Hand-over after the visit to an excavator maker's welding shop

They weld digging arms by hand and can't find enough welders. They want an arc-welding robot cell with two stations that hold and turn the work, so that one is loaded while the other is welded. We expect to sell 25 cells a year to them and similar plants. It is a premium product: a stopped line costs them more than the machine.

**The work**
- The first part is 3,450 mm between end pins, with 60 mm pin bores, 300 mm across the bosses and 520 kg. The front station needs fixtures for it.
- Later parts: up to 7.5 m between end pins, 2,000 kg, centre of mass up to 130 mm off the turning axis, swinging within a 1.2 m radius.
- Half a turn within 20 s.

**Welding**
- Torch equipment of 6 kg on an ISO 9409-1-63-4-M6 flange: water-cooled, 500 A, 1.2 mm wire from a 15 kg spool.
- Seams lie up to 600 mm either side of the turning axis.
- The torch must come back to a taught point within 0.5 mm, and change from one end of its range to the other within 30 s.
- No welding current through bearings or protective earth.

**The hall**
- The crane loads both stations from above. Nothing may stand higher than 4.2 m.
- Fixed machinery gets 14 m by 6.5 m of floor. Floor cables, cabinet and guarding are extra; the customer supplies the guarding.
- The slab may be recessed by up to 260 mm. People of 120 kg with tools walk over anything in the floor.
- Supply 400 V three-phase, 40 kW.
- Spatter, grinding dust, two shifts.
- A stop button within reach at both ends of each station.

Our works has welding bays, machining centres, lathes, saws, sheet-metal and paint shops, and electrical assembly. Foundries, gear cutters, plastics moulders, printing bureaus, board makers and drive suppliers are on call.

---

**What the brief comes down to**

Three loads size the cell:
- Turning the work: 2,000 × 9.81 × 0.13 = 2,550 N m.
- 6 kg at the end of the arm.
- The robot's own overhang.

Length sets the rest, since the torch must serve about 8 m of work on two parallel axes.

**1. Carry the arm over the work, from one side**

A robot standing on a floor track 2,510 mm from the front axis would have to reach 2,510 + 600 = 3,110 mm. A bridge over both stations would need a second runway and would lie under the crane's hook. I choose a column that travels between the stations, with a slewing boom and a six-axis arm hung beneath it. The boom swings clear for loading.

The boom puts the arm's first axis 2,250 mm from the column. At axis height the torch can then reach about 1,510 mm from it, with the wrist 430 mm above the seam. The worst seam, on the near side of the rear station, needs 890 mm.

The work axes lie 1,500 mm high. That leaves 1,415 mm over the floor covers and about 1,350 mm to the cables on the carriage.

**2. Keep 9 m of track straight and its rack in pitch**

Travel is 8,950 mm. A 9 m screw of 50 mm diameter would whip below 150 rpm, so a module 4 rack drives the carriage. Each track section carries two racks of 157 teeth, which makes it 3,946 mm long and keeps the pitch running over every joint.

Two size 45 profile rails with four blocks guide the carriage under bent covers. The 2 kW motor gives 6.4 × 50 / 0.06 = 5.3 kN before losses, and I rate it at 4.7 kN. That moves an estimated 2.5 t at 1.9 m/s². At 400 mm/s the full travel takes 23 s.

**3. Take the play out of everything that turns on a large radius**

Between pinion and ring there is 0.2 mm of flank play. At the arm's mounting this becomes 0.2 × 2,250 / 167.5 = 2.7 mm. Two drives therefore brace their pinions against each other in one slewing ring.

The headstocks use the same unit, and there one drive would also be too weak. 2,550 N m on a 167.5 mm radius loads a single pinion with 16 kN radially, and the gearbox bearings take 12.5 kN. With two drives at the rated 3,000 N m, the leading pinion sees 11.9 kN, preload included.

Boom and arm, estimated at 450 and 300 kg, put (450 × 0.9 + 300 × 2.6) × 9.81 = 11.6 kN m on the slewing ring when the arm is stretched outward. The eight-sided column, 630 mm across at the top with 10 mm walls, sees only about 4 MPa from this. Its size is for stiffness.

**4. Put the weight of the arm near its root**

Base and shoulder are ductile iron. They turn about upright axes, so their weight doesn't load a motor. Upper arm, elbow, forearm and wrist are A356 aluminium. The masses below are estimates.

| Axis | Holding torque needed | Rated |
|---|---|---|
| A1 | none, acceleration only | 810 N m |
| A2 | 65 kg × 9.81 × 0.72 m = 460 N m | 800 N m |
| A3 | 26.5 kg × 9.81 × 0.6 m = 156 N m | 400 N m |
| A4 | 20 N m from A5 + about 6 N m from the forearm's offset = 26 N m | 55 N m |
| A5 | 6 kg × 9.81 × 0.27 m + 4 = 20 N m | 40 N m |
| A6 | 6 kg × 9.81 × 0.05 m = 3 N m | 20 N m |

A1 to A3 have cycloidal reducers, and the wrist has strain wave reducers. Every motor has a brake.

**5. Lead lines through the joints**

Nine lines pass A1 in a 60 mm acetal liner. A4 and A6 have hollow motors, and a stainless liner keeps cables off the running shaft. A2 and A3 have no bore, so there the two arm cables loop in the open between the links and must stand spatter.

The torch hose hangs in a loop from a balancer. Feeder and spool ride on the shoulder, which keeps the hose short and the 17 kg spool off A2.

**6. Let one end of each station move**

The headstock stands still. The tailstock shifts 5,150 mm on rails in a pit 235 mm deep, so the faceplates stand 3.94 to 9.09 m apart. Six telescoping covers of 5 mm steel close the pit in front, and bellows close it behind.

For the first part, a 60 mm pin passes through two cheeks at each end, and a screw clamps the work against a datum bush. With 10 kN in its middle, the pin sees 10,000 × 345 / 4 / 21,200 = 41 MPa.

**7. Give the welding current its own way home**

It returns by a clamp on the work, a copper slip ring and a brush. Each station has its own clamp and lead, since without them the current would have to pass through pins and fixture screws. The rear clamp waits on its bare faceplate. All four faceplates stand on a laminate ring, 3 mm thick where it meets the slewing ring, with an insulating cup under each screw.

**Making 25 a year**

- Frames: cut plate, folded sheet and sawn sections, welded. Seats for rails, blocks and rings are milled afterwards, since welding pulls them.
- Arm links: sand-cast, because 25 a year pays for patterns but not for dies. They need draft, 3 mm of stock on machined faces and openings that hold the cores.
- Shafts, sleeves and pins: turned. Ring pinions are also broached, hobbed, hardened and ground.
- Elbow cap, joint caps and belt cover: laser-sintered PA12, without tools.
- Bought: motors, reducers, gearboxes, slewing rings, rails, racks, chains and welding set.

**Assembly and service**

1. Anchor and level the track; screw on rails, racks and trays.
2. Lower the carriage onto its guide blocks, then fit the rail covers.
3. Fit the slew drives and ring to the column, bolt it on over its dowels, plug in its harness and lower the boom.
4. Hang the arm and build it from base to wrist; add feeder, torch and hoses.
5. Set the headstocks, anchor the pit beds, fit their rails and racks, set the tailstocks on them and line up the spindles.
6. Fit pit covers, then fixtures and cables; set the zeros.

The slew motors come out by a door in the column, and the A1 motor by a window under the terminal box.

**Check against the brief**

| Target | Verdict |
|---|---|
| First part held | Met |
| 7.5 m between pins | Met: 8.5 m with these fixtures' lengths |
| 2,000 kg, 130 mm off axis | Drive met: 3,000 against 2,550 N m; insulated faceplate joint to be tested |
| 1.2 m swing | Met with the arm aside: 1.35 m |
| Half turn in 20 s | Met: 15 s at 12°/s, plus starting |
| Crane loads one station while the other is welded | Room met: the boom's tail sweeps under 0.5 m, and the work starts 1.96 − 1.2 = 0.76 m from the column's axis. A safe limit that keeps the arm off the loading side isn't in the model yet and must be added |
| 6 kg, ISO flange, 500 A, 15 kg spool | Load, flange and spool met: A5 holds 40 against 20 N m. Torch and source are rated 500 A; the duty cycle of source and leads isn't shown and has to be worked out |
| Seams 600 mm off axis | Reach met; collision-free paths to be tested |
| 0.5 mm return | To be tested |
| End to end in 30 s | Not shown: 23 s of travel + 180 / 25 = 7 s of slewing make 30 s before the torch lifts. A path that slews while travelling must be found |
| Current path | Met by layout at both stations, each with its own clamp and lead. Insulation to be tested |
| 4.2 m height | Met: 3.72 m over the lifting eye, about 4.05 m at the torch with the arm stretched upward |
| 14 × 6.5 m floor | Met: 12.6 × 5.6 m |
| 260 mm recess | Met: 235 mm |
| 120 kg on covers | Missed behind the tailstocks, where the fabric bellows bear nobody. Flat steel covers that lift out must replace them before release. Steel covers to be tested: about 135 MPa if 500 mm of sheet shares the load |
| 40 kW | To be tested: arc 23 kW, plus 16 kW of drives with the idle station and both shifts at rest. That leaves 1 kW for losses, cooler and controls, and turning the idle station takes 4 kW, so the control must cap the drives while the arc burns |
| Stop buttons | Met: one on each headstock and tailstock, one on the pendant |
| Dust, spatter, two shifts | To be tested: bearings and reducers are sealed, but the track's rack lies open beside its rail cover and needs a guard or wiper. Life is still to be calculated |
| Premium cost level | Not costed |

Weak spots that stay open:
- The track has a single pinion, so its play shows in full at the torch. If that takes too much of the 0.5 mm, a second pinion must brace the first.
- The cable chain must carry itself over 4.9 m, which its maker has to confirm.
- Nothing clamps the torch's lines in the wrist. A full turn of A6 spreads over about 1.8 m of hose. If they chafe in a test, they need a guide there.

One more must go: the pit covers stand 5 to 85 mm above the floor and are a step to trip on. Before release flat covers must replace these too, level with the floor, lifted out ahead of the tailstock for a shift and laid again behind it. The 25 mm left of the permitted recess make room for them over the rails. Still to be worked out are how the tailstock's blocks and pinion reach down those 25 mm, what the covers rest on, how they are divided so that they can be lifted, how they close the 90 mm over the sleepers' ends, and what grout takes of the 25 mm.

The model that follows doesn't have the flat covers yet.

design.py (build123d, millimetres) builds the pieces and their assembly, and ends with product, the parts list, where each made piece names the folder of its shop programs. Part 1 of 7:

FILE: design.py
"""Arc welding cell: a six-axis arm hangs from a slewing boom on a travelling column, between two positioner stations."""

import math
from bisect import bisect
from collections import defaultdict, namedtuple
from contextlib import contextmanager
from functools import cache
from itertools import accumulate

from build123d import *


# Threads and fits
PITCH = {3: 0.5, 4: 0.7, 5: 0.8, 6: 1, 8: 1.25, 10: 1.5, 12: 1.75, 16: 2, 20: 2.5}
CLEAR = {3: 3.4, 4: 4.5, 5: 5.5, 6: 6.6, 8: 9, 10: 11, 12: 13.5, 16: 17.5, 20: 22}
PLAY = 0.06  # off the diameter of a spigot or a running shaft
LOCATE = 0.03  # likewise off a pilot that centres a resolver, a liner or a pinion
PRESS = 0.03  # on the diameter of a pressed shaft
SNUG = 0.012  # likewise in a ball bearing's inner ring
SHRINK = 0.05  # likewise on a datum bush, which goes in cold
SEAM = 0.1  # between plates that are welded
DRAFT = 1.5  # of the castings
STOCK = 3  # on their machined faces
FACING = 2  # milled off a seat after welding
EDGE_BREAK, RIM_BREAK = 0.3, 0.5  # ground off the cut edges of plate and sheet; milled off the rims of the faceplates
DOWEL_D, DOWEL_L = 12, 40
MARK_D, MARK_DEPTH = 3.5, 2  # zero marks of the arm's axes

COLUMN_X, SLEW, WORK_TURN, TAIL_X, REAR_TAIL_X = 1510, -74, -33, 5170, 1020
A1_TURN, A2_TURN, A3_TURN, A4_TURN, A5_TURN, A6_TURN = -21, 4, -47, -63, 69, 0

# Track
RACK_MODULE, RACK_TEETH = 4, 157  # of one length of rack, which ends in the middle of a gap; a mating piece sets the pitch across each joint
PAD_L = RACK_TEETH * math.pi * RACK_MODULE
TRACK_Y, TRACK_START, SECTION, SECTIONS = 2510, -720, 2 * PAD_L, 3
BEAM_Y, BEAM_W, BEAM_H, BEAM_T = 495, 150, 250, 8
FOOT_L, FOOT_W, FOOT_T, FOOT_OUT, ANCHOR_X, ANCHOR_OUT = 250, 290, 20, 130, 90, 75
FEET_X = (-450, 1255, 3095, 3355, 5200, 7040, 7300, 9145, 10850)
RIB_W, RIB_H, RIB_L, RIB_T = 130, 90, 105, 8
TIE_W, TIE_H, TIE_T, TIE_TOP, TIE_PITCH = 80, 120, 5, 220, 1650
PAD_BAR, PAD_T, RAIL_PAD_W, RACK_PAD_W, RACK_PAD_Y = 25, 22, 60, 130, 30  # flat bar, milled after welding
RAIL_W, RAIL_H, BLOCK_W, BLOCK_L, BLOCK_H = 45, 38, 120, 170, 60  # size 45 profile rail and flange block
BLOCK_HOLES = [(x, y) for x in (-40, 40) for y in (-50, 50)]
RAIL_PITCH, RACK_PITCH, RAIL_SHORT = 105, 125, 10  # rails and racks come cut and drilled to the length of a pad
RACK_W, RACK_H, RACK_HOLE, RACK_IN, RACK_PINION_D = 35, 39, 12, 105, 120  # its pitch line lies RACK_W from its back and RACK_IN inside the rail
COVER_T, COVER_W, COVER_LOW, COVER_TOP, COVER_SCREW_Z = 3, 155, 220, 396, 238
COVER_SCREWS_X = (-1800, -600, 600, 1800)
SPLICE_L, SPLICE_H, SPLICE_T, SPLICE_Z, SPLICE_HOLES_X = 440, 90, 15, 165, (60, 170)
TRAVEL, END_T = (-700, 8250), 20
EARTH_AT = (-300, 80)  # the track's earth stud
BUFFER_D, BUFFER_L, BUFFER_Y, BUFFER_Z, POST_W, POST_H, POST_T = 80, 80, 360, 345, 120, 300, 12
SWITCH, SWITCH_HOLES, SWITCH_GAP, SWITCH_IN, LEAD_D = (70, 40, 26), [(-25, 0), (25, 0)], 4, 22, 9  # reference and overtravel switches
END_CAM, TURN_CAM = (100, 90), (60, 30)
TRACK_L, BEAM_L, PAD_BAR_L = SECTION * SECTIONS, math.floor(SECTION), math.floor(PAD_L) - 2  # the pads stand clear of each other and of the end plates
TRAY_Y, TRAY_W, TRAY_H, TRAY_T, TRAY_L, TRAY_SCREW_Y = 60, 260, 70, 3, BEAM_L - 1, 114
Chain = namedtuple("Chain", "width height radius link lap bracket holes")
TRACK_CHAIN = Chain(200, 94, 260, 125, 750, (200, 180), ((-70, -70), (70, -70), (-70, 70), (70, 70)))  # steel links: the upper run carries itself over 4.9 m at the end of the travel
CHAIN_LOOP_X, CHAIN_END_X, CHAIN_WALL, CHAIN_PLAY, BRACKET_T = 330, TRACK_START + 2.5 * SECTION, 6, 0.5, 8
BEAM_TOP = FOOT_T + BEAM_H
RAIL_Z = BEAM_TOP + PAD_T
TRACK_OUT = BEAM_Y + BEAM_W / 2
TRACK_MID = TRACK_START + TRACK_L / 2

# Carriage
PLATE_T = 25  # decks, flanges and bearing plates
DECK_BACK, DECK_FRONT, DECK_W, BLOCK_X = -520, 620, 1120, 400
WEB_X, WEB_W, WEB_T, LINTEL_H = 170, 770, 20, 70
FLANK_X, FLANK_FLAT, FLANK_T = 400, 160, 10
CARRIAGE_TOP, FLANGE_AF, FLANGE_BOLT_R, FLANGE_BOLT_SIDE = 1010, 890, 420, 90
SHELF_END, SHELF_ROOT, SHELF_Y, SHELF_W, SHELF_H, SHELF_T, SHELF_PLATE_L, SHELF_PLATE_T = -1270, -335, 335, 50, 70, 4, 820, 8
BRACE_ANGLE, BRACE_FOOT_X = 42, -460
SET_X, SET_Y, SET_W, SET_D, COOLER_H, SOURCE_H = -885, 30, 440, 680, 450, 570  # welding set
SET_HOLES = [(x, y) for x in (-240, 240) for y in (-260, 260)]
CONTROL_SOCKET_D, CONTROL_SOCKET_AT = 26, (-55, 330)  # for the wire feeder
GAS_BOX, GAS_BOX_X, GAS_BOX_HOLES = (140, 220, 130), -540, [(0, -80), (0, 80)]
PLATFORM_END, PLATFORM_W, PLATFORM_TOP, PLATFORM_RIM, PLATFORM_T = 1360, 760, 520, 70, 5
BEARER_Y, BEARER_W, BEARER_T = 110, 60, 5
MAT_L, MAT_W, MAT_T, MAT_X = 820, 680, 6, 860
STOP_D, STOP_H, STOPS = 90, 105, [(560, -280), (1210, -110)]
DECK_Z = RAIL_Z + BLOCK_H - FACING
DECK_TOP = DECK_Z + PLATE_T
WEB_H = CARRIAGE_TOP - PLATE_T - DECK_TOP
SHELF_TOP = CARRIAGE_TOP + SHELF_H + SHELF_PLATE_T

# Column
COLUMN_FOOT_AF, COLUMN_HEAD_AF, COLUMN_H, COLUMN_T = 790, 630, 1960, 10
DIAPHRAGM_Z, DIAPHRAGM_T, COLUMN_WAY_D = (570, 1300), 10, 440
SOCKET_Z, SOCKET_W, SOCKET_H, SOCKET_CUT, SOCKET_HOLES = (335, 820), 120, 310, (84, 250), [(0, -142), (0, 142)]
SOCKET_BACK, SOCKET_FLOOR, SOCKET_COVER_T, SOCKET_COVER_HOLES = -40, 18, 5, [(0, -102), (0, 102)]
HOOD, HOOD_Z, HOOD_EAR_T, HOOD_HOLES, INSERT = (70, 90, 60), -58, 8, [(0, -53), (0, 53)], (50, 80, 20)  # the plug behind each socket
DOOR_Z, DOOR_CUT, DOOR, DOOR_HOLES = 1640, (180, 440), (232, 490), [(x, z) for x in (-104, 104) for z in (-200, 0, 200)]  # the slew motor comes out here
COLUMN_PORTS, PLUG_D = [(-95, 1055), (95, 1055), (0, 1265)], 36
DUCT_D, DUCT_T, DUCT_LOW, DUCT_TOP = 89, 3, -40, 95  # takes the cables past the slew's pinions
COLUMN_Z = CARRIAGE_TOP + PLATE_T
COLUMN_TOP = COLUMN_Z + COLUMN_H + PLATE_T

# Slewing ring 414 with inner teeth, and the drive that slew, headstock, track and tailstocks share
RING_D, RING_RACE_D, RING_H, RING_STEP, RING_SEAT, RING_OUTER_BC, RING_INNER_BC = 486, 414, 56, 10, 3, 460, 375
RING_BOLTS, SINK = 12, 13  # every second hole of the catalogue's pattern
MODULE, RING_TEETH, PINION_TEETH, PINION_W, BACKLASH = 5, 67, 17, 40, 0.1  # off each tooth; two pinions, braced against each other, take it up
GEARBOX_W, GEARBOX_RIM, GEARBOX_L, GEARBOX_SPIGOT, GEARBOX_BC = 142, 15, 150, 130, 165
SPLINES, SPLINE_BORE, SPLINE_D, SPLINE_W, SPLINE_ROOM = 8, 32, 38, 6, 0.5  # ISO 14 8 x 32 x 38, fixed fit, centred on its bore, with room over the tips
RETAINER_D, RETAINER_T = 44, 10  # sunk in the ring pinion, which runs 2 under the boom or faceplate
TURN_RATIO, TRAVEL_RATIO = 125, 50
TURN_SHOULDER, TRAVEL_SHOULDER = 33, BLOCK_H - FACING + PLATE_T - (RACK_H + PINION_W) / 2  # from the gearbox's face to its pinion
MESH = MODULE * (RING_TEETH - PINION_TEETH) / 2
RING_RISE = RING_H - 2 * RING_SEAT  # from plate to plate

# Boom: x runs from the slew axis to the tip
BOOM_BACK, BOOM_KNEE, BOOM_NECK, BOOM_END, BOOM_REACH = -290, 400, 2020, 2400, 2250
BOOM_ROOT_W, BOOM_TIP_W, BOOM_TOP, BOOM_CHAMFER, BOOM_T, BOOM_TIP_Z = 520, 430, 3700, 80, 8, 3350
BULKHEAD_X, BULKHEAD_HOLE, HATCH_W, HATCH_H, LID_T = (700, 1500), 180, 430, 440, 3
BOOM_PLUG_X, BOOM_PLUG_Z = -150, 3250
BOOM_Z = COLUMN_TOP + RING_RISE + PLATE_T
BOOM_FLANGE_T = PLATE_T - FACING
BOOM_RUN = BOOM_TOP - 190  # the height of its cables
BOOM_FLOOR_TOP = BOOM_TIP_Z + BOOM_FLANGE_T

# Servo motors, cycloidal gearheads and strain wave reducers
Servo = namedtuple("Servo", "name flange spigot circle screw screw_length shaft reach length")
LARGE, MEDIUM, SMALL = Servo("Large", 100, 95, 115, 8, 25, 19, 45, 180), Servo("Medium", 80, 70, 90, 5, 16, 19, 35, 145), Servo("Small", 60, 50, 70, 4, 10, 11, 30, 100)
Gearhead = namedtuple("Gearhead", "flange rim spigot barrel output height circle screws screw out_circle out_screw pilot bore offset servo")
A1_GEAR = Gearhead(326, 20, 290, 250, 180, 62, 308, 10, 10, 140, 12, 80, 68, 86, LARGE)
A2_GEAR = Gearhead(222, 18, 170, 184, 150, 60, 204, 12, 8, 110, 12, 60, 0, 0, LARGE)
A3_GEAR = Gearhead(190, 18, 140, 154, 120, 53, 174, 10, 8, 88, 10, 50, 0, 0, MEDIUM)
GEAR_BACK, OUTPUT_SCREWS, A1_RATIO, A2_RATIO, A3_RATIO = 12, 8, 150, 153, 153
INPUT_D, CENTRE_GEAR_W, A1_CYCLOID_RATIO = 34, 14, 36.75  # the input of A1 stands off the axis, and drives the cycloid stage by a gear round the bore
WAVE_D, WAVE_RIM, WAVE_H, WAVE_SPIGOT, WAVE_BC, WAVE_OUT_D, WAVE_OUT_BC, WAVE_PILOT, WAVE_SCREWS = 110, 14, 36, 76, 100, 80, 62, 40, 6
WRIST_RATIO, A6_RATIO = 80, 30
SLEEVE_D, SLEEVE_RIM, SLEEVE_L, STATOR_Z, STATOR_L, STATOR_BORE = 88, 6, 78, -56, 30, 47  # hollow motor of A4 and A6
NOTCH_W, NOTCH_R, NOTCH_Z = 8, 34, STATOR_Z - 1  # the stator's lead leaves backward, inside the sleeve's outline
QUILL_D, QUILL_BORE, QUILL_NOSE, QUILL_COLLAR, MAGNET_SEAT = 35, 29, 33, 43, 39
FRONT_BEARING_Z, BEARING_Z, BEARING_D, BEARING_W = -13, -73, 47, 7
BEARING_SEAT = BEARING_D + 0.03  # the outer ring is bonded, as aluminium grows away from it when warm
LINER_D, LINER_T, FLEX_BORE, BUSH_Z = 28, 1, 32, 20  # keeps cables and hose off the running shaft
BRAKE_D, BRAKE_L, BRAKE_BC, BRAKE_SEAT, RESOLVER_D, RESOLVER_L, RESOLVER_BC, RESOLVER_SEAT = 72, 24, 66, 34, 60, 11, 53, 33
REGISTER = 3  # so deep the sleeve takes the brake, and brake and liner guide take the resolver
LINER_GUIDE_D, LINER_GUIDE_T, LINER_GUIDE_HUB, LINER_GUIDE_L, LINER_GUIDE_BORE = 64, 4, 36, 10, LINER_D + 0.2
DRIVE_SOCKET, DRIVE_SOCKET_R, DRIVE_SOCKET_T = (22, 22, 18), 31, 2

# Arm
BASE_W, BASE_CORNER, BASE_H, BASE_WALL, BASE_FLANGE_W, BASE_SKIRT, BASE_MOUTH = 384, 82, 480, 8, 430, 55, 324
BASE_WINDOW = (120, 200)  # under the terminal box; the motor of A1 comes out here
BASE_BOLT_R, BASE_BOLT_SIDE, BASE_DRAFT = 231, 26, 1.1
VENT_D, VENT_Z, BREATHER_Z = 14, -25, -330
A2_OUT, A2_DOWN, UPPER_L, ELBOW_OFFSET, FOREARM_L = 490, 400, 540, 55, 610
SHOULDER_FAR, SHOULDER_NEAR, SHOULDER_WALL, SHOULDER_EDGE, SHOULDER_LOW, SHOULDER_DECK = -100, 110, 8, 30, -300, 28
SHOULDER_OUTLINE = [(-130, -62, 50), (-130, SHOULDER_LOW + 50, 50), (110, SHOULDER_LOW - 60, -60), (A2_OUT, -A2_DOWN, 140), (120, -82, 70)]
PORT_D, INLET_D, UPPER_PORT_Z, ELBOW_PORT_Z = 24, 70, 45, -108  # cable ways
ELBOW_HARNESS, FOREARM_HARNESS, WRIST_HARNESS, LARGE_LEADS = (16, 14), (10, 9), (7, 7), (10, 7)  # power, signal
WELD_LEAD, FEEDER_LEAD, SENSOR_LEAD, MEDIA_HOSE = 18, 10, 4, 8
A1_LINER_D, A1_LINER_BORE, A1_LINER_RISE, A1_LINER_PILOT, A1_LINER_FLANGE, A1_LINER_T, A1_LINER_BC, A1_GRIP_L = 66, 60, 12, 20, 112, 6, 96, 20  # it turns with the shoulder
Lane = namedtuple("Lane", "d r angle")  # a line's place in a grommet
A1_LANES = {"weld": Lane(WELD_LEAD, 0, 0), "A2 power": Lane(LARGE_LEADS[0], 19, 0), "A2 resolver": Lane(LARGE_LEADS[1], 19, -40), "power": Lane(ELBOW_HARNESS[0], 19, -90), "signal": Lane(ELBOW_HARNESS[1], 19, -150),
            "water out": Lane(MEDIA_HOSE, 19, 162), "gas": Lane(MEDIA_HOSE, 19, 124), "water back": Lane(MEDIA_HOSE, 19, 86), "feeder": Lane(FEEDER_LEAD, 19, 44)}
WELD_LANES = {"weld": Lane(WELD_LEAD, 3, 90), "sensor": Lane(SENSOR_LEAD, 10, -90)}
HOSE_LANES = {"water out": Lane(MEDIA_HOSE, 7.5, -90), "gas": Lane(MEDIA_HOSE, 7.5, 180), "water back": Lane(MEDIA_HOSE, 7.5, 90), "feeder": Lane(FEEDER_LEAD, 7.5, 0)}
PAD = 5  # a seat stands so far proud of its casting
HUB_PAD_D, HUB_BORE, HUB_BC, UNDER_PAD_D, UNDER_BORE, UNDER_BC = 230, 180, 206, 200, 165, 184
UPPER_HALF, UPPER_WALL, UPPER_FLOOR, DISC_D, DISC_BORE, DISC_BC, UPPER_PORTS_X, UPPER_PORTS_Y = 50, 7, 22, 180, 140, 160, (190, 350), (17, -17)
UPPER_ROWS = [(-125, -125, 125, -46, 46, 6, 0), (30, -125, 125, -46, 46, 6, 0), (270, -102, 102, -44, 44, 4, 0), (500, -114, 114, -46, 46, 6, 0), (654, -114, 114, -46, 46, 6, 0)]
ELBOW_BACK, ELBOW_NOSE, ELBOW_SEAT, ELBOW_WALL, ELBOW_MOUTH, CAP_L, CAP_WALL = -190, 145, -112, 7, 120, 95, 4
ELBOW_PAD_Z, ELBOW_PAD_D, ELBOW_PADS = 111, 26, [(0, 52), (-38, -22), (38, -22)]  # milled with the bore of A4; the elbow is screwed down on them for the seat of A3
ELBOW_REAR_WALL, ELBOW_REAR_TAPER = 16, 2.5  # inside, the rear wall thickens toward its risers, so that it freezes from below
ELBOW_ROWS = [(-195, -110, 110, -102, 102, 4, 0), (-120, -120, 118, -108, 108, 4, 0), (40, -122, 118, -108, 108, 4, 0), (95, -104, 102, -97, 97, 3, 0), (149, -74, 74, -74, 74, 2, 0)]
CAP_ROWS = [(ELBOW_BACK - CAP_L, -100, 100, -92, 92, 3.5, 0), (ELBOW_BACK - 38, -106, 106, -98, 98, 4, 0), (ELBOW_BACK, -110, 110, -102, 102, 4, 0)]
CAP_SCREWS = [(y, z) for y in (-68, 68) for z in (-62, 62)]
BOARD_L, BOARD_W, BOARD_T, BOARD_POST, BOARD_HOLES = 118, 86, 1.6, 20, [(x, y) for x in (-54, 54) for y in (-38, 38)]
BOARD_PLUGS_X, BOARD_PLUG_Y = (-32, 32), 34
FOREARM_ROOT, FOREARM_WALL, FOREARM_FLAT, A5_SEAT, A5_MOTOR_X, A5_MOUTH, A6_PORT_X = 148, 6, 122, 94, 380, 84, 510
# Past the motor of A5 the inner flank falls back, so that the torch hose sweeps out behind a straight wrist
FOREARM_ROWS = [(144, -70, 70, -70, 70, 2, 0), (215, -70, 72, -70, 70, 2, 0), (290, -42, 100, -66, 66, 2.5, 0), (360, -10, 118, -66, 66, 3.2, 0), (425, 18, 120, -66, 66, 3.6, 0),
                (480, 44, 120, -67, 67, 4, 0), (540, 58, 120, -68, 68, 4.5, 0), (600, 62, 120, -70, 70, 5, 0), (680, 62, 120, -70, 70, 5, 0)]
HUB_D, HUB_L, HUB_SCREWS, SPOKE_HEAD, SUNK_HEAD = 116, 24, 6, 11, 13.44  # the forearm's hub
BELT_COVER, BELT_COVER_H, BELT_COVER_SCREWS = [(A5_MOTOR_X - 12, 0, 60), (FOREARM_L, 0, 62)], 50, [(A5_MOTOR_X - 62, 0), (495, -50), (495, 50), (FOREARM_L + 54, 0)]
MOTOR_PLATE, MOTOR_PLATE_HOLES = (104, 78, 5), [(x, y) for x in (-41, 41) for y in (-30, 30)]
PULLEY_D, PULLEY_W, PULLEY_Y, PULLEY_SEAT, BELT_W, BELT_T = 50, 18, 132, 33, 15, 2.5  # HTD 5M, 32 teeth
WRIST_D, WRIST_BACK, WRIST_NOSE, WRIST_BOSS_D, WRIST_MOUTH, WRIST_FLOOR, WRIST_LID_BC = 114, -62, 110, 96, 74, 8, 85
WRIST_HALF = A5_SEAT - WAVE_H
A1_Z = BOOM_TIP_Z - BASE_H + BASE_SKIRT - A1_GEAR.height
UPPER_Z = SHOULDER_FAR - PAD - A2_GEAR.height - UPPER_HALF
A4_OUT = ELBOW_NOSE + SLEEVE_RIM + WAVE_H
A6_OUT = WRIST_NOSE + SLEEVE_RIM + WAVE_H

# Torch and welding gear on the arm
TORCH_FLANGE_L, TOOL_BC, TOOL_RECESS, TOOL_PIN_D, TOOL_PIN_L = 16, 63, 6, 6, 28  # ISO 9409-1-63-4-M6
SENSOR_L, SENSOR_ROOM, SENSOR_NOSE, UNION_L = 80, 20, 32, 10
NECK_D, NECK_BORE, NECK_PLUG, NECK_FLAT, SHEATH_D, WATER_D, WATER_R, WIRE_LINER_D = 20, 8.5, 14, 9, 24, 3, 7, 4
NECK_FIRST, NECK_R, NECK_BEND, NECK_LAST, NOZZLE_D, NOZZLE_L, INSULATOR_L = 65, 80, 30, 90, 28, 75, 24
FEEDER_AT, FEEDER_TILT, FEEDER_TRAY, FEEDER_HOLES = (125, -350), -15, (470, 210, 155, 3), [(-60, 72), (190, 70), (190, 15)]
FEEDER, FEEDER_X, FEEDER_SOCKET_AT = (350, 190, 165), 55, (-15, 30)
TRAY_SLOT, TRAY_SLOTS = (75, 14), [(-55, 120), (150, 80)]  # vents over the feeder
VALVE_BOX, VALVE_BOX_AT, VALVE_COIL, VALVE_COIL_AT = (220, 130, 160), (-215, -200), (80, 50, 40), (-85, 35)
MEDIA_PORT_D, MEDIA_PORT_X, MEDIA_PORT_Y, MEDIA_ROOM = 30, 88, 20, (38, 78, 20)  # under the media box
VALVE_BOX_HOLES = [(MEDIA_PORT_X, -52), (MEDIA_PORT_X, 52)]
ROD_D, ROD_R, ROD_HOLE, ROD_FOOT, ROD_FOOT_T, ROD_FOOT_HOLES, ROD_GRIP = 25, 50, 8.4, 92, 12, [(x, y) for x in (-34, 34) for y in (-34, 34)], 30
SPOOL_ROD_D, SPOOL_ROD_T, SPOOL_ROD_R = 48, 4, 100
HOSE_ROD_AT, HOSE_ROD = (70, -85), (80, 860, 100)  # out, forward, down
SPOOL_ROD_AT, SPOOL_ROD = (-95, -85), (180, 385, 380)  # out, back, down
SPOOL_D, SPOOL_W, SPOOL_TURN, BALANCER_D = 320, 140, 70, 90
CLEANER_BOX, CLEANER_T, CLEANER_TAB, CLEANER_GAP, CLEANER_AT, CLEANER_HOLES_Z = (250, 220, 300), 3, 80, 58, (-30, -240), (-100, 100)
CLEANER, CLEANER_HOLES, BOTTLE_AT, SPACER_D = (120, 120, 130), [(-40, 0), (40, 0)], (190, 170), 30
REAMER_Z, REAMER_D, REAMER_BORE, REAMER_L = -50, 15, 11, 40  # it faces the box's window
JUNCTION, JUNCTION_Z, JUNCTION_HOLES = (200, 230, 220), -190, [(x, y) for x in (-75, 75) for y in (-90, 90)]

# Positioners: x runs from the front face toward the work
AXIS_Z, HOUSING_L, HOUSING_W, HOUSING_TOP, HOUSING_FLAT, HOUSING_KNEE, HOUSING_Z = 1500, 950, 770, 1775, 490, 1100, 40
SIDE_T, BACK_T, SLOPE_HATCH, SLOPE_LID = 10, 6, (600, 580), (720, 680)
HEAD_BASE, HEAD_ANCHORS = (1130, 980), [(x, y) for x in (-520, 520) for y in (-440, 0, 440)]
GUARD_AF, GUARD_L, GUARD_T, HEAD_PLATE_D, TAIL_PLATE_D, FACEPLATE_T, FACEPLATE_BORE = 830, 100, 6, 800, 1100, 40, 120
PANEL_AT, PANEL, POCKET_AT, POCKET = (-490, 1230), (200, 370), (-455, 150), (210, 120)
PANEL_HOLES = [(x, y) for x in (-82, 82) for y in (-165, 165)]
HOOK_AT, HOOK_D, PENDANT, PENDANT_EYE, PENDANT_EYE_D = (-55, 1080), 20, (240, 320, 60), (62, 133), 36
LAMP_BOX, LAMP_BOX_AT, LAMP_BOX_HOLES, LAMP_AT, SIDE_PLUG_AT = (240, 110, 28), (-220, 1240), [(-105, 0), (105, 0)], (-65, 5), (-225, 1370)
TERMINALS, TERMINALS_AT, TERMINAL_HOLES = (160, 80, 50), (-220, 1105), [(-57, 0), (57, 0)]  # behind two screw heads
GUARD_STRIP, GUARD_STRIP_Z, GUARD_STRIP_HOLE_Z, GUARD_SCREW_Z = (GUARD_L - 2, 570), -80, -215, 120  # heights from the axis
LASHING_Z, LEVELLERS = (160, 275), [(x, y) for x in (-365, 365) for y in (-440, 440)]
TOE_L, TOE_H, SLIDE_BACK, SLIDE_FRONT, SLIDE_W, SLIDE_BLOCKS_X, SHIFT_DRIVE_X = 170, 110, -1180, 200, 860, (-1000, 110), -700
TOE_PLATE_W, TOE_HOLES = 186, [(s * (HOUSING_W - SIDE_T) / 2, v) for s in (-1, 1) for v in (-50, 50)]
DOG_X, DOG_SPAN, DOG_H, SLIDE_SWITCH_X, SLIDE_WAY_X, HOUSING_EARTH = -600, (-215, 55), 110, -250, -850, (-800, -160)
FIXTURE_HOLES = [(x, y) for x in (-260, 260) for y in (-200, 200)]
HEAD_FIXTURE_H, TAIL_FIXTURE_H, HEAD_CHEEK_R, TAIL_CHEEK_R = 520, 670, 90, 120
FIXTURE_BAR, FIXTURE_BAR_Y = (700, 40), 145
PIN_D, PIN_HEAD_D, DATUM_D, DATUM_T, DRAW_PLATE_D, DRAW_PLATE_T = 60, 80, 110, 10, 140, 15
WORK_X, WORK_L, WORK_W = 1315, 3450, 300
BRUSH_AT, BRUSH_HOLES, BRUSH_FOOT_T, BRUSH_WAY_D = (0, -275), [(-50, 0), (50, 0)], 10, 30
SLIP_BORE, SLIP_D, SLIP_T, SLIP_BC, WORK_SOCKET_D, WORK_CLAMP_X = 505, 670, 6, 636, 30, 520
RING_INSULATOR_D, RING_INSULATOR_T = 430, 6  # with a cup under each screw it keeps the welding current out of the slewing ring
CUP_D, CUP_DEPTH, CUP_FLOOR, CUP_HOLE = 30, 21, 3, 16.5
SLEW_SWITCH_AT, WORK_SWITCH_AT = (0, 285), (0, -365)
JOG_BOX, JOG_AT, JOG_HOLES = (110, 250, 50), (-210, 1390), [(0, -100), (0, 100)]
PENDANT_STOP_AT = (72, -100, PENDANT[2])
JOG_STOP_AT, PANEL_STOP_AT = (0, 62, JOG_BOX[2]), (50, 0, LAMP_BOX[2])  # an emergency stop at each end of both stations
TAIL_BLANKS = [(-260, 1235), (-85, 1025)]  # spare threads, blanked by screws
FACE_X = RING_RISE + FACEPLATE_T
HEAD_CHEEK_L = WORK_X - HOUSING_L - FACE_X - PLATE_T
TAIL_CHEEK_L = TAIL_X - WORK_X - WORK_L - FACE_X - PLATE_T
LOOSE_WORK_AT, LOOSE_WORK_TURN = (4320, -1500), 175

# Pits: x runs from the station's headstock
STATION_L, REAR_Y = 11120, 4470
PIT_START, PIT_RAIL_START, PIT_SECTIONS, PIT_RAIL_Y, PIT_BEAM_W, PIT_BEAM_H, PIT_BEAM_T = 2100, 3500, 2, 290, 100, 150, 5
SLEEPER, SLEEPERS, GUIDE_Y, GUIDE_W, GUIDE_T = (150, 1160, 20), 5, 450, 75, 3
SHEETS, FIRST_SHEET_L, SHEET_L, SHEET_T, SHEET_TOP, SHEET_HALF, SHEET_STEP, SHEET_NARROW, SHEET_LIP = 6, 1080, 1430, 5, 85, 470, 16, 6.5, (20, 800, 8)  # they draw out further than the far buffer can give
FRONT_SEAMS_X = (3310, 2440, 2230, 2165)  # where the telescoping covers start
SHIFT, PIT_BACK = (TAIL_X - 100, 10220), 11840  # the tailstock's face from buffer to buffer; the pit's far end
PIT_POST_H, PIT_TRAY, PIT_TRAY_X, PIT_EARTH_AT = 200, (4000, 120, 40, 4), 7450, (380, -120)
PIT_CHAIN, PIT_CHAIN_Y, PIT_LOOP_X, PIT_CHAIN_END_X = Chain(90, 35, 75, 46, 150, (150, 35), ((-60, 0), (60, 0))), 20, 5560, 8300  # the loop as at TAIL_X
CHAIN_REST, CHAIN_REST_X = (100, 100, 4, 110), 9375  # under the middle of the upper run when that is drawn out
BELLOWS_TOP, BELLOWS_FOLDS, BELLOWS_FOLD, BELLOWS_T = 55, 64, 45, 1
PIT_RAIL_Z = HOUSING_Z - PLATE_T + FACING - BLOCK_H
PIT_BED_Z = PIT_RAIL_Z - PAD_T - PIT_BEAM_H
PIT_END = PIT_RAIL_START + PIT_SECTIONS * SECTION
ANCHOR_L = 160
FLOOR_Z = ANCHOR_L - PIT_BED_Z  # heights count from the hall's floor, which lies so far above the tips of the pits' anchors


# Features that the pieces share

ON_Z = (Align.CENTER, Align.CENTER, Align.MIN)
CENTRE = [(0, 0)]
X, Y, Z = Vector(1, 0, 0), Vector(0, 1, 0), Vector(0, 0, 1)


def sin(degrees):
    return math.sin(math.radians(degrees))


def cos(degrees):
    return math.cos(math.radians(degrees))


def tan(degrees):
    return math.tan(math.radians(degrees))


def face(origin, normal, across=None):
    """A work plane; its x is the piece's x, or the piece's y on a plane that faces along x."""
    return Plane(origin, x_dir=across or (Y if abs(Vector(normal).X) > 0.9 else X), z_dir=normal)


def level(z, way=1):
    return face((0, 0, z), Z * way)


def circle(d, count, first=0, at=(0, 0)):
    return [(at[0] + d / 2 * cos(first + 360 * k / count), at[1] + d / 2 * sin(first + 360 * k / count)) for k in range(count)]


def shifted(points, dx, dy):
    return [(x + dx, y + dy) for x, y in points]


def octagon(across, corner=None):
    a = across / 2
    s = a - corner if corner else a * tan(22.5)
    return [(a, s), (s, a), (-s, a), (-a, s), (-a, -s), (-s, -a), (s, -a), (a, -s)]


def disc(d, z0, z1, on=Plane.XY, at=CENTRE, mode=Mode.ADD):
    with Locations(on), Locations(*[(x, y, z0) for x, y in at]):
        Cylinder(d / 2, z1 - z0, align=ON_Z, mode=mode)


def bore(d, z0, z1, on=Plane.XY, at=CENTRE):
    disc(d, z0, z1, on, at, Mode.SUBTRACT)


def slab(length, width, z0, z1, on=Plane.XY, at=CENTRE, radius=0, mode=Mode.ADD):
    with BuildSketch(on.offset(z0)) as outline:
        with Locations(*at):
            RectangleRounded(length, width, radius) if radius else Rectangle(length, width)
    extrude(outline.sketch, z1 - z0, dir=on.z_dir, mode=mode)


def window(length, width, z0, z1, on=Plane.XY, at=CENTRE, radius=0):
    slab(length, width, z0, z1, on, at, radius, Mode.SUBTRACT)


def prism(corners, z0, z1, on=Plane.XY, radius=0, mode=Mode.ADD):
    with BuildSketch(on.offset(z0)) as outline:
        Polygon(*corners, align=None)
        if radius:
            fillet(outline.vertices(), radius)
    extrude(outline.sketch, z1 - z0, dir=on.z_dir, mode=mode)


def revolved(profile, on=Plane.XY, mode=Mode.ADD):
    """A profile of (diameter, z) turned about the plane's normal."""
    with BuildSketch(Plane(on.origin, x_dir=on.x_dir, z_dir=-on.y_dir)) as outline:
        Polygon(*[(d / 2, z) for d, z in profile], align=None)
    revolve(outline.sketch, Axis(on.origin, on.z_dir), mode=mode)


def clear(m, depth, on, at):
    """Clearance holes for screws of size m, down from the plane."""
    bore(CLEAR[m], -depth, 0, on, at)


def tapped(m, depth, on, at, blind=False):
    """Threads down from the plane; under a blind one the drill runs two pitches further."""
    bore(m, -depth, 0, on, at)
    if blind:
        bore(round(m - PITCH[m] + 0.01, 1), -depth - 2 * PITCH[m], -depth, on, at)


def hollow_section(width, height, wall, length):
    """A cold-formed tube along x, about the origin."""
    slab(width, height, -length / 2, length / 2, Plane.YZ, radius=2 * wall)
    window(width - 2 * wall, height - 2 * wall, -length / 2, length / 2, Plane.YZ, radius=wall)


def wrapped(wheels, inset=0):
    """The face inside a band that runs anticlockwise round circles (x, y, radius); a negative radius is a hollow."""
    wheels = [(Vector(x, y), r - inset) for x, y, r in wheels]
    normals = []
    for (a, ra), (b, rb) in zip(wheels, wheels[1:] + wheels[:1]):
        normals.append(math.degrees(math.atan2((b - a).Y, (b - a).X) - math.acos((ra - rb) / (b - a).length)))
    edges = []
    for k, (c, r) in enumerate(wheels):
        spot = lambda angle, c=c, r=r: c + Vector(cos(angle), sin(angle)) * r
        sweep = (normals[k] - normals[k - 1]) % 360 - 360 * (r < 0)
        edges.append(Edge.make_three_point_arc(spot(normals[k - 1]), spot(normals[k - 1] + sweep / 2), spot(normals[k])))
        edges.append(Edge.make_line(spot(normals[k]), spot(normals[k], *wheels[(k + 1) % len(wheels)])))
    return Face(Wire(edges))


def bend_radius(t):
    return t if t < 6 else 1.5 * t


def folded(panels, t):
    """A sheet from the corner points of its outer faces. Each panel hangs by its first edge on an earlier one."""
    panels = [[Vector(p) for p in panel] for panel in panels]
    middle = sum((p for panel in panels for p in panel), Vector()) / sum(map(len, panels))
    normal = lambda panel: sum((a.cross(b) for a, b in zip(panel, panel[1:] + panel[:1])), Vector()).normalized()
    inward = lambda panel, a, along: along.cross(normal(panel)) * math.copysign(1, along.cross(normal(panel)).dot(sum(panel, Vector()) / len(panel) - a))
    normals = [normal(panels[0]) * math.copysign(1, normal(panels[0]).dot(panels[0][0] - middle))]
    flats, bends = [list(panel) for panel in panels], []
    for k, panel in enumerate(panels[1:], 1):
        a, along = panel[0], (panel[1] - panel[0]).normalized()
        j = next(j for j in range(k) if sum((p - a).cross(along).length < 1e-3 for p in panels[j]) >= 2)
        back, on = inward(panels[j], a, along), inward(panel, a, along)
        angle, way = (-back).get_angle(on), math.copysign(1, -on.dot(normals[j]))
        normals.append(normals[j] * cos(angle) - back * way * sin(angle))
        radius = bend_radius(t) + t * (way > 0)
        setback = radius * tan(angle / 2)
        for i, u in ((j, back), (k, on)):
            depth, old, flats[i] = (lambda p: (p - a).dot(u) - setback), flats[i], []
            for p, q in zip(old, old[1:] + old[:1]):
                flats[i] += [p] * (depth(p) > 0) + ([p + (q - p) * (depth(p) / (depth(p) - depth(q)))] if depth(p) * depth(q) < 0 else [])
        bends.append((j, k, a, along, back, on, angle, way, radius, setback))
    solids = [Solid.extrude(Face(Wire.make_polygon(flat)), n * -t) for flat, n in zip(flats, normals)]
    for j, k, a, along, back, on, angle, way, radius, setback in bends:
        spans = [sorted((p - a).dot(along) for p in flats[i] if abs((p - a).dot(u) - setback) < 1e-4) for i, u in ((j, back), (k, on))]
        p, q = (a + back * setback + along * s for s in (max(s[0] for s in spans), min(s[-1] for s in spans)))
        end = Face(Wire.make_polygon([p, q, q - normals[j] * t, p - normals[j] * t]))
        solids.append(Solid.revolve(end, angle, Axis(p - normals[j] * (way * radius), back.cross(normals[j]) * way)))
    add(solids[0].fuse(*solids[1:], tol=1e-4))


def strip(corners, x0, x1):
    """The panels of a sheet that has one section, (y, z), from x0 to x1."""
    return [[(x0, *a), (x1, *a), (x1, *b), (x0, *b)] for a, b in zip(corners, corners[1:])]


def bent_rod(corners, d, radius, bore_d=0):
    with BuildLine() as path:
        FilletPolyline(*corners, radius=radius)
    with BuildSketch(Plane(corners[0], z_dir=Vector(corners[1]) - Vector(corners[0]))) as outline:
        Circle(d / 2)
        if bore_d:
            Circle(bore_d / 2, mode=Mode.SUBTRACT)
    sweep(outline.sketch, path.line)


def toothed(teeth, inner, outer, thinner):
    """An involute wheel between two radii, with a tooth on +x."""
    base = MODULE * teeth / 2 * cos(20)
    involute = lambda r: math.degrees(math.tan(a := math.acos(base / max(r, base))) - a)
    half = lambda r: 90 / teeth - math.degrees(thinner / (MODULE * teeth)) + involute(MODULE * teeth / 2) - involute(r)
    spot = lambda r, angle: Vector(r * cos(angle), r * sin(angle))
    radii, edges = [max(base, inner), 0.6 * max(base, inner) + 0.4 * outer, outer], []
    root = 0.48 * MODULE * (inner < base)
    foot = half(inner) + math.degrees(root / (inner + root))
    for k in range(teeth):
        mid, step = 360 * k / teeth, 360 / teeth
        for side in (-1, 1):
            edges.append(Edge.make_three_point_arc(*[spot(r, mid + side * half(r)) for r in radii]))
            if root:
                flank = spot(inner + root, mid + side * half(base))
                edges.append(Edge.make_line(flank, spot(base, mid + side * half(base))))
                edges.append(Edge.make_tangent_arc(flank, -flank.normalized(), spot(inner, mid + side * foot)))
        edges.append(Edge.make_three_point_arc(*[spot(outer, mid + s * half(outer)) for s in (-1, 0, 1)]))
        edges.append(Edge.make_three_point_arc(*[spot(inner, mid + a) for a in (foot, step / 2, step - foot)]))
    return Face(Wire(edges))


def boss(d, z0, z1, on=Plane.XY):
    """A cast boss that narrows toward its end at z1."""
    return Solid.make_cone(d / 2 + (z1 - z0) * tan(DRAFT), d / 2, z1 - z0, on.offset(z0))


def pillow(outline, z0, z1, edge):
    """A cast body that leans in from z = 0 both ways, with round edges."""
    with BuildPart() as cast:
        extrude(outline, z1, dir=Z, taper=DRAFT)
        extrude(-outline, -z0, dir=-Z, taper=DRAFT)
        fillet([e for e in cast.edges() if min(abs(e.center().Z - z) for z in (z0, z1)) < 0.01], edge)
    return cast.part


Seat = namedtuple("Seat", "on d depth")  # a round cut down from a plane, or, with no depth, a face that is levelled to it


def machine(seats):
    for seat in seats:
        bore(seat.d, -seat.depth, 2 * STOCK, seat.on)


def zero_mark(on):
    revolved([(0, MARK_DEPTH), (MARK_D, MARK_DEPTH), (MARK_D, -MARK_DEPTH), (0, -MARK_DEPTH - MARK_D / 2 / tan(59))], on, Mode.SUBTRACT)


def zero_marks(skin, *rays):
    """Drilled dots where rays (from, toward) leave a link. Those of two links stand in line at their axis's zero."""
    for start, out in rays:
        spot, normal = skin.find_intersection_points(Axis(Vector(start) + out * 1000, -out))[0]
        zero_mark(Plane(spot, z_dir=normal))


def switch_seat(on, at):
    tapped(5, PLATE_T, on, shifted(SWITCH_HOLES, *at))
    bore(LEAD_D, -PLATE_T, 0, on, [at])


def enclosure(size, holes, m):
    """A bought housing on z = 0, with the seam of its lid and a shaft for each fixing screw."""
    length, width, height = size
    slab(length, width, 0, height - 22, radius=10)
    slab(length - 4, width - 4, height - 22, height - 20, radius=8)
    slab(length, width, height - 20, height, radius=10)
    clear(m, 5, level(5), holes)
    bore(2 * m + 2, 5, height, at=holes)


# Sculpted links


def section(x, y0, y1, z0, z1, n, mid, slope, side):
    """The outline across X at x: y0 to y1 wide at height mid, z0 to z1 high. n: 2 an ellipse, 3 full, 6 nearly square; (above, below) if they differ. Both halves lean in from mid by slope, the draft."""
    y, half, edges = (y0 + y1) / 2, (y1 - y0) / 2, []
    for high, power in zip((z1 - mid, z0 - mid), n if isinstance(n, tuple) else (n, n)):
        if abs(high) < 1e-6:
            edges.append(Edge.make_line((x, y1, mid), (x, y0, mid)))
            continue
        lean = min(slope * abs(high), 0.6 * half)
        turns = [k * math.pi / 400 for k in range(401)]
        rise = [abs(math.sin(t)) ** (2 / power) if 0 < k < 400 else 0 for k, t in enumerate(turns)]
        fine = [Vector(x, y + (half - lean * r) * math.copysign(abs(math.cos(t)) ** (2 / power), math.cos(t)), mid + high * r) for t, r in zip(turns, rise)]
        run = [0, *accumulate((b - a).length for a, b in zip(fine, fine[1:]))]
        spots = [(bisect(run, s := run[-1] * k / 12) - 1, s) for k in range(1, 12)]
        points = [fine[0], *(fine[i] + (fine[i + 1] - fine[i]) * ((s - run[i]) / (run[i + 1] - run[i])) for i, s in spots), fine[-1]]
        ways = [Vector(0, -lean, way * high).normalized() * (run[-1] / 12) for way in (1, -1)]
        edges.append(Edge.make_spline(points, ways, parameters=list(range(13)), scale=False))
    return Wire([edges[side < 0], Edge.make_line((x, y0, mid), (x, y1, mid))] if side else edges)


def rounded(s, depth, how):
    """Rows that close the end s over depth: a "dome", a barrel about "y" or "z" (which narrows at its tip, for draft), or "flat" with an edge of that radius."""
    x, y0, y1, z0, z1, n, mid = s
    y, out = (y0 + y1) / 2, []
    for f in (0.12, 0.2, 0.3, 0.4, 0.5, 0.6, 0.7, 0.8, 0.87, 0.93, 0.97, 0.99, 1):
        fy, fz = {"dome": (f, f), "y": (1, f), "z": (f, 1 - (1 - f) ** 4 * 1.3), "flat": (1, 1)}[how]
        edge = abs(depth) * (1 - f) * (how == "flat")
        out.append((x + depth * (1 - math.sqrt(1 - f * f)), y + (y0 - y) * fy + edge, y + (y1 - y) * fy - edge, mid + (z0 - mid) * fz + edge, mid + (z1 - mid) * fz - edge, n, mid))
    return out


def even(rows):
    """Rows at even steps, on curves that pass through the given ones and never overshoot them: a loft through uneven sections bulges."""
    flat = [(*r[:5], *(r[5] if isinstance(r[5], tuple) else (r[5], r[5])), r[6]) for r in rows]
    steps = [math.hypot(b[0] - a[0], max(abs(v - u) for u, v in zip(a[1:5], b[1:5]))) for a, b in zip(flat, flat[1:])]
    rates = [[(v - u) / h for u, v in zip(a, b)] for a, b, h in zip(flat, flat[1:], steps)]
    slopes = [rates[0], *([2 * p * q / (p + q) if p * q > 0 else 0 for p, q in zip(a, b)] for a, b in zip(rates, rates[1:])), rates[-1]]
    out, count = [], min(max(round(sum(steps) / 15), 20), 40)
    for i in range(count):
        s, k = i * sum(steps) / (count - 1), 0
        while k < len(steps) - 1 and s > steps[k]:
            s, k = s - steps[k], k + 1
        t, h = s / steps[k], steps[k]
        r = [(1 + 2 * t) * (1 - t) ** 2 * a + t * (1 - t) ** 2 * h * p + t * t * (3 - 2 * t) * b + t * t * (t - 1) * h * q for a, b, p, q in zip(flat[k], flat[k + 1], slopes[k], slopes[k + 1])]
        out.append((*r[:5], (r[5], r[6]), r[7]))
    return out


def laid(rows, wall, start, end, past):
    rows = [(*r[:5], r[5] if len(r) > 5 else 2.5, r[6] if len(r) > 6 else (r[3] + r[4]) / 2) for r in rows]
    if wall:
        slope = lambda k, i: (rows[min(k + 1, len(rows) - 1)][i] - rows[max(k - 1, 0)][i]) / (rows[min(k + 1, len(rows) - 1)][0] - rows[max(k - 1, 0)][0])
        rows = [(r[0], *(r[i] + wall * math.hypot(1, slope(k, i)) * (1 if i % 2 else -1) for i in range(1, 5)), *r[5:]) for k, r in enumerate(rows)]
    for way, how in ((1, start), (-1, end)):
        first, rest = (rows[0], rows[1:]) if way > 0 else (rows[-1], rows[-2::-1])
        first = (first[0] + way * (wall if how else -past * bool(wall)), *first[1:])
        rows = ((rounded(first, way * max(how[0] - wall, 1), how[1]) if how else [first]) + rest)[::way]
    return even(rows)


def body(rows, wall=0.0, start=None, end=None, side=0, past=1.0, draft=1.5, at=Plane.XY):
    """A smooth solid along X through rows (x, y0, y1, z0, z1, n, mid); n and mid may be left off; mid = z0 (a flat bottom) is for solid bodies with square or dome ends only.
    start, end: (depth, "dome", "y", "z" or "flat") closes that end inside the first or last x, round or with an edge radius, and the next row lies further in than depth; None cuts it square and leaves it open.
    With wall: the room inside, which runs past an open end. side: 1 or -1 gives only what lies above or below mid; a room then reaches 1 past it, so that a half shell is the one less the other. at: where X, Y and Z lie."""
    rows = [(*r[:6], r[6] - side * bool(wall)) for r in laid(rows, wall, start, end, past)]
    near = [(rows[max(k - 1, 0)], rows[min(k + 1, len(rows) - 1)]) for k in range(len(rows))]
    steep = [min(math.hypot(1, max(abs(b[1] - a[1]), abs(b[2] - a[2])) / (b[0] - a[0])), 4) for a, b in near]
    return Solid.make_loft([at * section(*r, math.tan(math.radians(draft)) * s, side) for r, s in zip(rows, steep)])


# Track


def fixings(sections, pitch):
    """Screws along a rail or rack of so many sections, from its middle."""
    lengths, count = round(sections * SECTION / PAD_L), math.ceil(PAD_L / pitch)
    return [((s - (lengths - 1) / 2) * PAD_L + (k - (count - 1) / 2) * pitch, 0) for s in range(lengths) for k in range(count)]


def rail_length(sections):
    return round(sections * SECTION) - RAIL_SHORT


def chain_foot_holes(chain):
    return [(x, s * 0.3 * chain.width) for s in (1, -1) for x in (-20, 20)]


@cache
def make_track_beam():
    with BuildPart() as beam:
        hollow_section(BEAM_W, BEAM_H, BEAM_T, BEAM_L)
        outside = face((0, -BEAM_W / 2, -FOOT_T - BEAM_H / 2), -Y)
        tapped(8, BEAM_T, outside, [(x, COVER_SCREW_Z) for x in COVER_SCREWS_X])
        tapped(8, BEAM_T, outside, [(s * (SECTION / 2 - x), SPLICE_Z) for s in (-1, 1) for x in SPLICE_HOLES_X])
    return beam.part


@cache
def make_track_tie():
    with BuildPart() as tie:
        hollow_section(TIE_W, TIE_H, TIE_T, 2 * BEAM_Y - BEAM_W)
        tapped(5, TIE_T, level(TIE_H / 2), [(TRAY_Y + s * TRAY_SCREW_Y, 0) for s in (-1, 1)])
        tapped(6, TIE_T, level(TIE_H / 2), [(TRAY_Y + y, x) for x, y in chain_foot_holes(TRACK_CHAIN)])
    return tie.part


@cache
def make_track_foot():
    with BuildPart() as foot:
        slab(FOOT_L, FOOT_W, 0, FOOT_T, at=[(0, FOOT_W / 2 - FOOT_OUT)], radius=15)
        clear(20, FOOT_T, level(FOOT_T), [(-ANCHOR_X, -ANCHOR_OUT), (ANCHOR_X, -ANCHOR_OUT)])
    return foot.part


@cache
def make_foot_rib():
    w = RIB_W / 2
    with BuildPart() as rib:
        wings = [[(x, 0, 0), (x, 0, RIB_H), (x, -30, RIB_H), (x, -RIB_L, 20), (x, -RIB_L, 0)] for x in (-w, w)]
        folded([[(-w, 0, 0), (w, 0, 0), (w, 0, RIB_H), (-w, 0, RIB_H)], *wings], RIB_T)
    return rib.part


@cache
def make_rail_pad():
    with BuildPart() as pad:  # its rail is set parallel to the other with a dial gauge
        slab(PAD_BAR_L, RAIL_PAD_W, -PAD_T, 0)
        tapped(12, PAD_T, level(0), fixings(0.5, RAIL_PITCH))
    return pad.part


RACK_BACK = RACK_IN - RACK_W


@cache
def make_rack_pad():
    with BuildPart() as pad:
        slab(PAD_BAR_L, RACK_PAD_W, -PAD_T, 0, at=[(0, RACK_PAD_Y)])
        slab(PAD_BAR_L, RACK_BACK - RAIL_W / 2, 0, PAD_BAR - PAD_T, at=[(0, (RACK_BACK + RAIL_W / 2) / 2)])  # rail and rack lie against its two shoulders
        tapped(12, PAD_T, level(0), fixings(0.5, RAIL_PITCH))
        tapped(8, PAD_T, level(0), shifted(fixings(0.5, RACK_PITCH), 0, RACK_BACK + RACK_HOLE))
    return pad.part


def rail_outline(grow):
    w, h = RAIL_W / 2 + grow, RAIL_H + grow
    right = [(w, 0), (w, 12), (w - 6, 17 - grow), (w - 6, 24 - grow), (w, 29 - grow), (w, h)]
    return right + [(-y, z) for y, z in reversed(right)]


@cache
def make_rail(sections):
    length, holes = rail_length(sections), fixings(sections, RAIL_PITCH)
    with BuildPart() as rail:  # butted lengths drawn as one
        prism(rail_outline(0), -length / 2, length / 2, Plane.YZ)
        clear(12, RAIL_H, level(RAIL_H), holes)
        bore(20, RAIL_H - 17, RAIL_H, at=holes)
    return rail.part


@cache
def make_guide_block():
    with BuildPart() as block:
        slab(BLOCK_L, 86, 10, BLOCK_H - 2, radius=4)  # with its end seals
        slab(BLOCK_L - 50, BLOCK_W, BLOCK_H - 22, BLOCK_H)
        prism(rail_outline(PLAY / 2), -BLOCK_L, BLOCK_L, Plane.YZ, mode=Mode.SUBTRACT)
        tapped(12, 22, level(BLOCK_H), BLOCK_HOLES)
    return block.part


@cache
def make_rack(sections):
    root, holes = RACK_W - RACK_MODULE - 2 * BACKLASH, fixings(sections, RACK_PITCH)
    with BuildPart() as rack:  # butted lengths drawn as one, and only as far as the pinion's tips
        slab(rail_length(sections), root, 0, RACK_H, at=[(0, root / 2 - RACK_HOLE)])
        clear(8, RACK_H, level(RACK_H), holes)
        bore(15, RACK_H - 9, RACK_H, at=holes)
    return rack.part

@cache
def make_rail_cover():
    with BuildPart() as cover:
        folded(strip([(-COVER_T, COVER_LOW), (-COVER_T, COVER_TOP), (COVER_W - COVER_T, COVER_TOP)], -TRAY_L / 2, TRAY_L / 2), COVER_T)
        clear(8, COVER_T, face((0, -COVER_T, 0), -Y), [(x, COVER_SCREW_Z) for x in COVER_SCREWS_X])
    return cover.part


SPLICE_HOLES = [(s * x, 0) for s in (-1, 1) for x in SPLICE_HOLES_X]


@cache
def make_splice_plate():
    with BuildPart() as plate:
        slab(SPLICE_L, SPLICE_H, 0, SPLICE_T, radius=5)
        clear(8, SPLICE_T, level(SPLICE_T), SPLICE_HOLES)
    return plate.part


@cache
def make_track_end():
    with BuildPart() as plate:
        slab(2 * TRACK_OUT + 6, COVER_TOP - FOOT_T, -END_T / 2, END_T / 2, at=[(0, (COVER_TOP + FOOT_T) / 2)], radius=5)
        tapped(8, END_T, level(END_T / 2), [EARTH_AT])
    return plate.part


@cache
def make_buffer_post(height):
    with BuildPart() as post:  # it stands upright on the beam's inner wall, with x up
        hollow_section(POST_W, POST_W, POST_T, height)
        tapped(12, POST_T, level(POST_W / 2), [((height - BUFFER_D) / 2, 0)])
    return post.part


@cache
def make_buffer():
    with BuildPart() as buffer:
        revolved([(0, -16), (12, -16), (12, 0), (BUFFER_D, 0), (BUFFER_D, BUFFER_L - 10), (BUFFER_D - 20, BUFFER_L), (0, BUFFER_L)])
    return buffer.part


@cache
def make_limit_switch():
    length, width, height = SWITCH
    with BuildPart() as switch:  # it senses with its top, and its lead leaves underneath
        slab(length, width, 0, height, radius=4)
        clear(5, height, level(height), SWITCH_HOLES)
        bore(10, height - 6, height, at=SWITCH_HOLES)
    return switch.part


@cache
def make_end_cam():
    with BuildPart() as cam:
        slab(*END_CAM, 0, PLATE_T, radius=5)
    return cam.part


TURN_CAM_T = RING_RISE - SWITCH[2] - SWITCH_GAP


@cache
def make_turn_cam():
    with BuildPart() as cam:
        slab(*TURN_CAM, 0, TURN_CAM_T)
    return cam.part


TRAY_HOLES = [(k * TIE_PITCH, TRAY_SCREW_Y) for k in (-1, 0, 1)]


@cache
def make_chain_tray():
    w = TRAY_W / 2
    with BuildPart() as tray:  # one half; two face each other
        folded(strip([(1, 0), (w, 0), (w, TRAY_H)], -TRAY_L / 2, TRAY_L / 2), TRAY_T)
        clear(5, TRAY_T, level(TRAY_T), TRAY_HOLES)
        clear(6, TRAY_T, level(TRAY_T), chain_foot_holes(TRACK_CHAIN)[:2])
    return tray.part


CHAIN_TOP_L = COLUMN_X - FLANK_X - CHAIN_LOOP_X


def chain_rise(chain):
    """From the tray to the centre of the loop."""
    return CHAIN_WALL + CHAIN_PLAY + chain.height / 2 + chain.radius


@cache
def make_cable_chain(chain, top_length):
    """The loop and the upper run, about the loop's centre."""
    r, inside = chain.radius, (chain.width - 24, chain.height - 14)
    with BuildPart() as loop:
        with BuildLine(Plane.XZ) as path:
            Line((chain.lap, -r), (0, -r))
            ThreePointArc((0, -r), (-r, 0), (0, r))
            Line((0, r), (top_length - BRACKET_T, r))
        with BuildSketch(face((chain.lap, 0, -r), X)):
            Rectangle(chain.width, chain.height)
            Rectangle(*inside, mode=Mode.SUBTRACT)
        sweep(path=path.line)
        bracket = face((top_length, 0, r), -X, -Y)
        slab(*chain.bracket, 0, BRACKET_T, bracket)
        window(*inside, 0, BRACKET_T, bracket)
        clear(8, BRACKET_T, bracket.offset(BRACKET_T), chain.holes)
        with Locations(Rot(90, 0, 0)), PolarLocations(r + chain.height / 2, round(math.pi * r / chain.link), 90, 180):
            Box(6, 8, chain.width, mode=Mode.SUBTRACT)  # seams of the links
    return loop.part


@cache
def make_chain_run(chain, length):
    """The lower run on z = 0, from under the loop to the screws of its fixed end."""
    inside, top, end = chain.width + 2 * CHAIN_PLAY, CHAIN_WALL + chain.height, length + 40
    with BuildPart() as run:
        slab(end, inside + 2 * CHAIN_WALL, 0, top, at=[(end / 2, 0)])
        window(end, inside, CHAIN_WALL, top, at=[(end / 2, 0)])
        with Locations(*[(length + x, y, CHAIN_WALL) for x, y in chain_foot_holes(chain)]):
            CounterSinkHole(CLEAR[6] / 2, SUNK_HEAD / 2, CHAIN_WALL, 90)
    return run.part


# Carriage

TRACK_PINION_AT = (0, -BEAM_Y + RACK_IN + RACK_PINION_D / 2)
CARRIAGE_BLOCKS = [(x, y) for y in (-BEAM_Y, BEAM_Y) for x in (-BLOCK_X, BLOCK_X)]
FLANGE_BOLTS = [(FLANGE_BOLT_R * cos(a) - s * sin(a), FLANGE_BOLT_R * sin(a) + s * cos(a)) for a in range(0, 360, 45) for s in (-FLANGE_BOLT_SIDE, FLANGE_BOLT_SIDE)]
FLANGE_DOWELS, GEARBOX_HOLES = circle(2 * FLANGE_BOLT_R, 2), circle(GEARBOX_BC, 4, 45)
TRACK_SWITCH_AT = (0, BEAM_Y - BEAM_W / 2 - SWITCH_IN)
CHAIN_Z = TIE_TOP + TRAY_T + chain_rise(TRACK_CHAIN)
CHAIN_TOP = CHAIN_Z + TRACK_CHAIN.radius
BLOCK_SEAT_W = BLOCK_W + 4


def gearbox_seat(on, at):
    """Pilot and threads for a gearbox, through the plate under the plane."""
    bore(GEARBOX_SPIGOT, -PLATE_T, 0, on, [at])
    tapped(10, PLATE_T, on, shifted(GEARBOX_HOLES, *at))


def block_seats(datum):
    """The middles of the two grooves for guide blocks. Those of the rail at y = datum lie against the inner wall."""
    return [datum + math.copysign((BLOCK_SEAT_W - BLOCK_W) / 2, datum), -datum]


DECK_TOOLING = [(x, y) for x in (-480, 560) for y in (-220, 220)]  # they hold the deck on the mill


@cache
def make_carriage_deck():
    with BuildPart() as deck:
        slab(DECK_FRONT - DECK_BACK, DECK_W, 0, PLATE_T, at=[((DECK_FRONT + DECK_BACK) / 2, 0)], radius=20)
        clear(12, PLATE_T, level(PLATE_T), [p for at in CARRIAGE_BLOCKS for p in shifted(BLOCK_HOLES, *at)])
        window(4 * DECK_FRONT, BLOCK_SEAT_W, 0, FACING, at=[(0, y) for y in block_seats(-BEAM_Y)])
        gearbox_seat(level(PLATE_T), TRACK_PINION_AT)
        switch_seat(level(PLATE_T), TRACK_SWITCH_AT)
        clear(6, PLATE_T, level(PLATE_T), DECK_TOOLING)
    return deck.part


@cache
def make_carriage_web():
    with BuildPart() as web:
        slab(WEB_W, WEB_H, -WEB_T / 2, WEB_T / 2)
        window(300, 260, -WEB_T, WEB_T, at=[(0, 90)], radius=60)  # cable way
    return web.part


@cache
def make_carriage_flank():
    root = WEB_X + WEB_T + FLANK_T * cos(45) + SEAM
    half = FLANK_FLAT + FLANK_X - root
    plan = [(root, -half), (FLANK_X, -FLANK_FLAT), (FLANK_X, FLANK_FLAT), (root, half)]
    with BuildPart() as flank:
        folded([[(*a, 0), (*a, WEB_H), (*b, WEB_H), (*b, 0)] for a, b in zip(plan, plan[1:])], FLANK_T)
        inlet = face((FLANK_X, -TRAY_Y, CHAIN_TOP - DECK_TOP), X)
        window(TRACK_CHAIN.width - 60, TRACK_CHAIN.height - 14, -FLANK_T, 0, inlet, radius=15)
        tapped(8, FLANK_T, inlet, TRACK_CHAIN.holes)
    return flank.part


@cache
def make_carriage_lintel():
    with BuildPart() as lintel:
        slab(2 * WEB_X, LINTEL_H, -WEB_T / 2, WEB_T / 2)
    return lintel.part


@cache
def make_carriage_top():
    a, y = FLANGE_AF / 2, SHELF_Y + SHELF_W / 2 + 15
    corners = octagon(FLANGE_AF)
    with BuildPart() as top:  # its left corners carry the shelf
        prism([*corners[:3], (-a + 60, y), (-a, y), (-a, -y), (-a + 60, -y), *corners[5:]], 0, PLATE_T)
        bore(300, 0, PLATE_T)
        tapped(16, PLATE_T, level(PLATE_T), FLANGE_BOLTS)
        bore(DOWEL_D, 0, PLATE_T, at=FLANGE_DOWELS)
    return top.part


@cache
def make_shelf_rail():
    with BuildPart() as rail:
        hollow_section(SHELF_W, SHELF_H, SHELF_T, SHELF_ROOT - SHELF_END)
    return rail.part


@cache
def make_shelf_tie():
    with BuildPart() as tie:
        hollow_section(SHELF_W, SHELF_H, SHELF_T, 2 * SHELF_Y - SHELF_W)
        bore(6, -SHELF_H / 2, SHELF_T - SHELF_H / 2)  # vent
    return tie.part


BRACE_L = (CARRIAGE_TOP - DECK_TOP) / sin(BRACE_ANGLE)
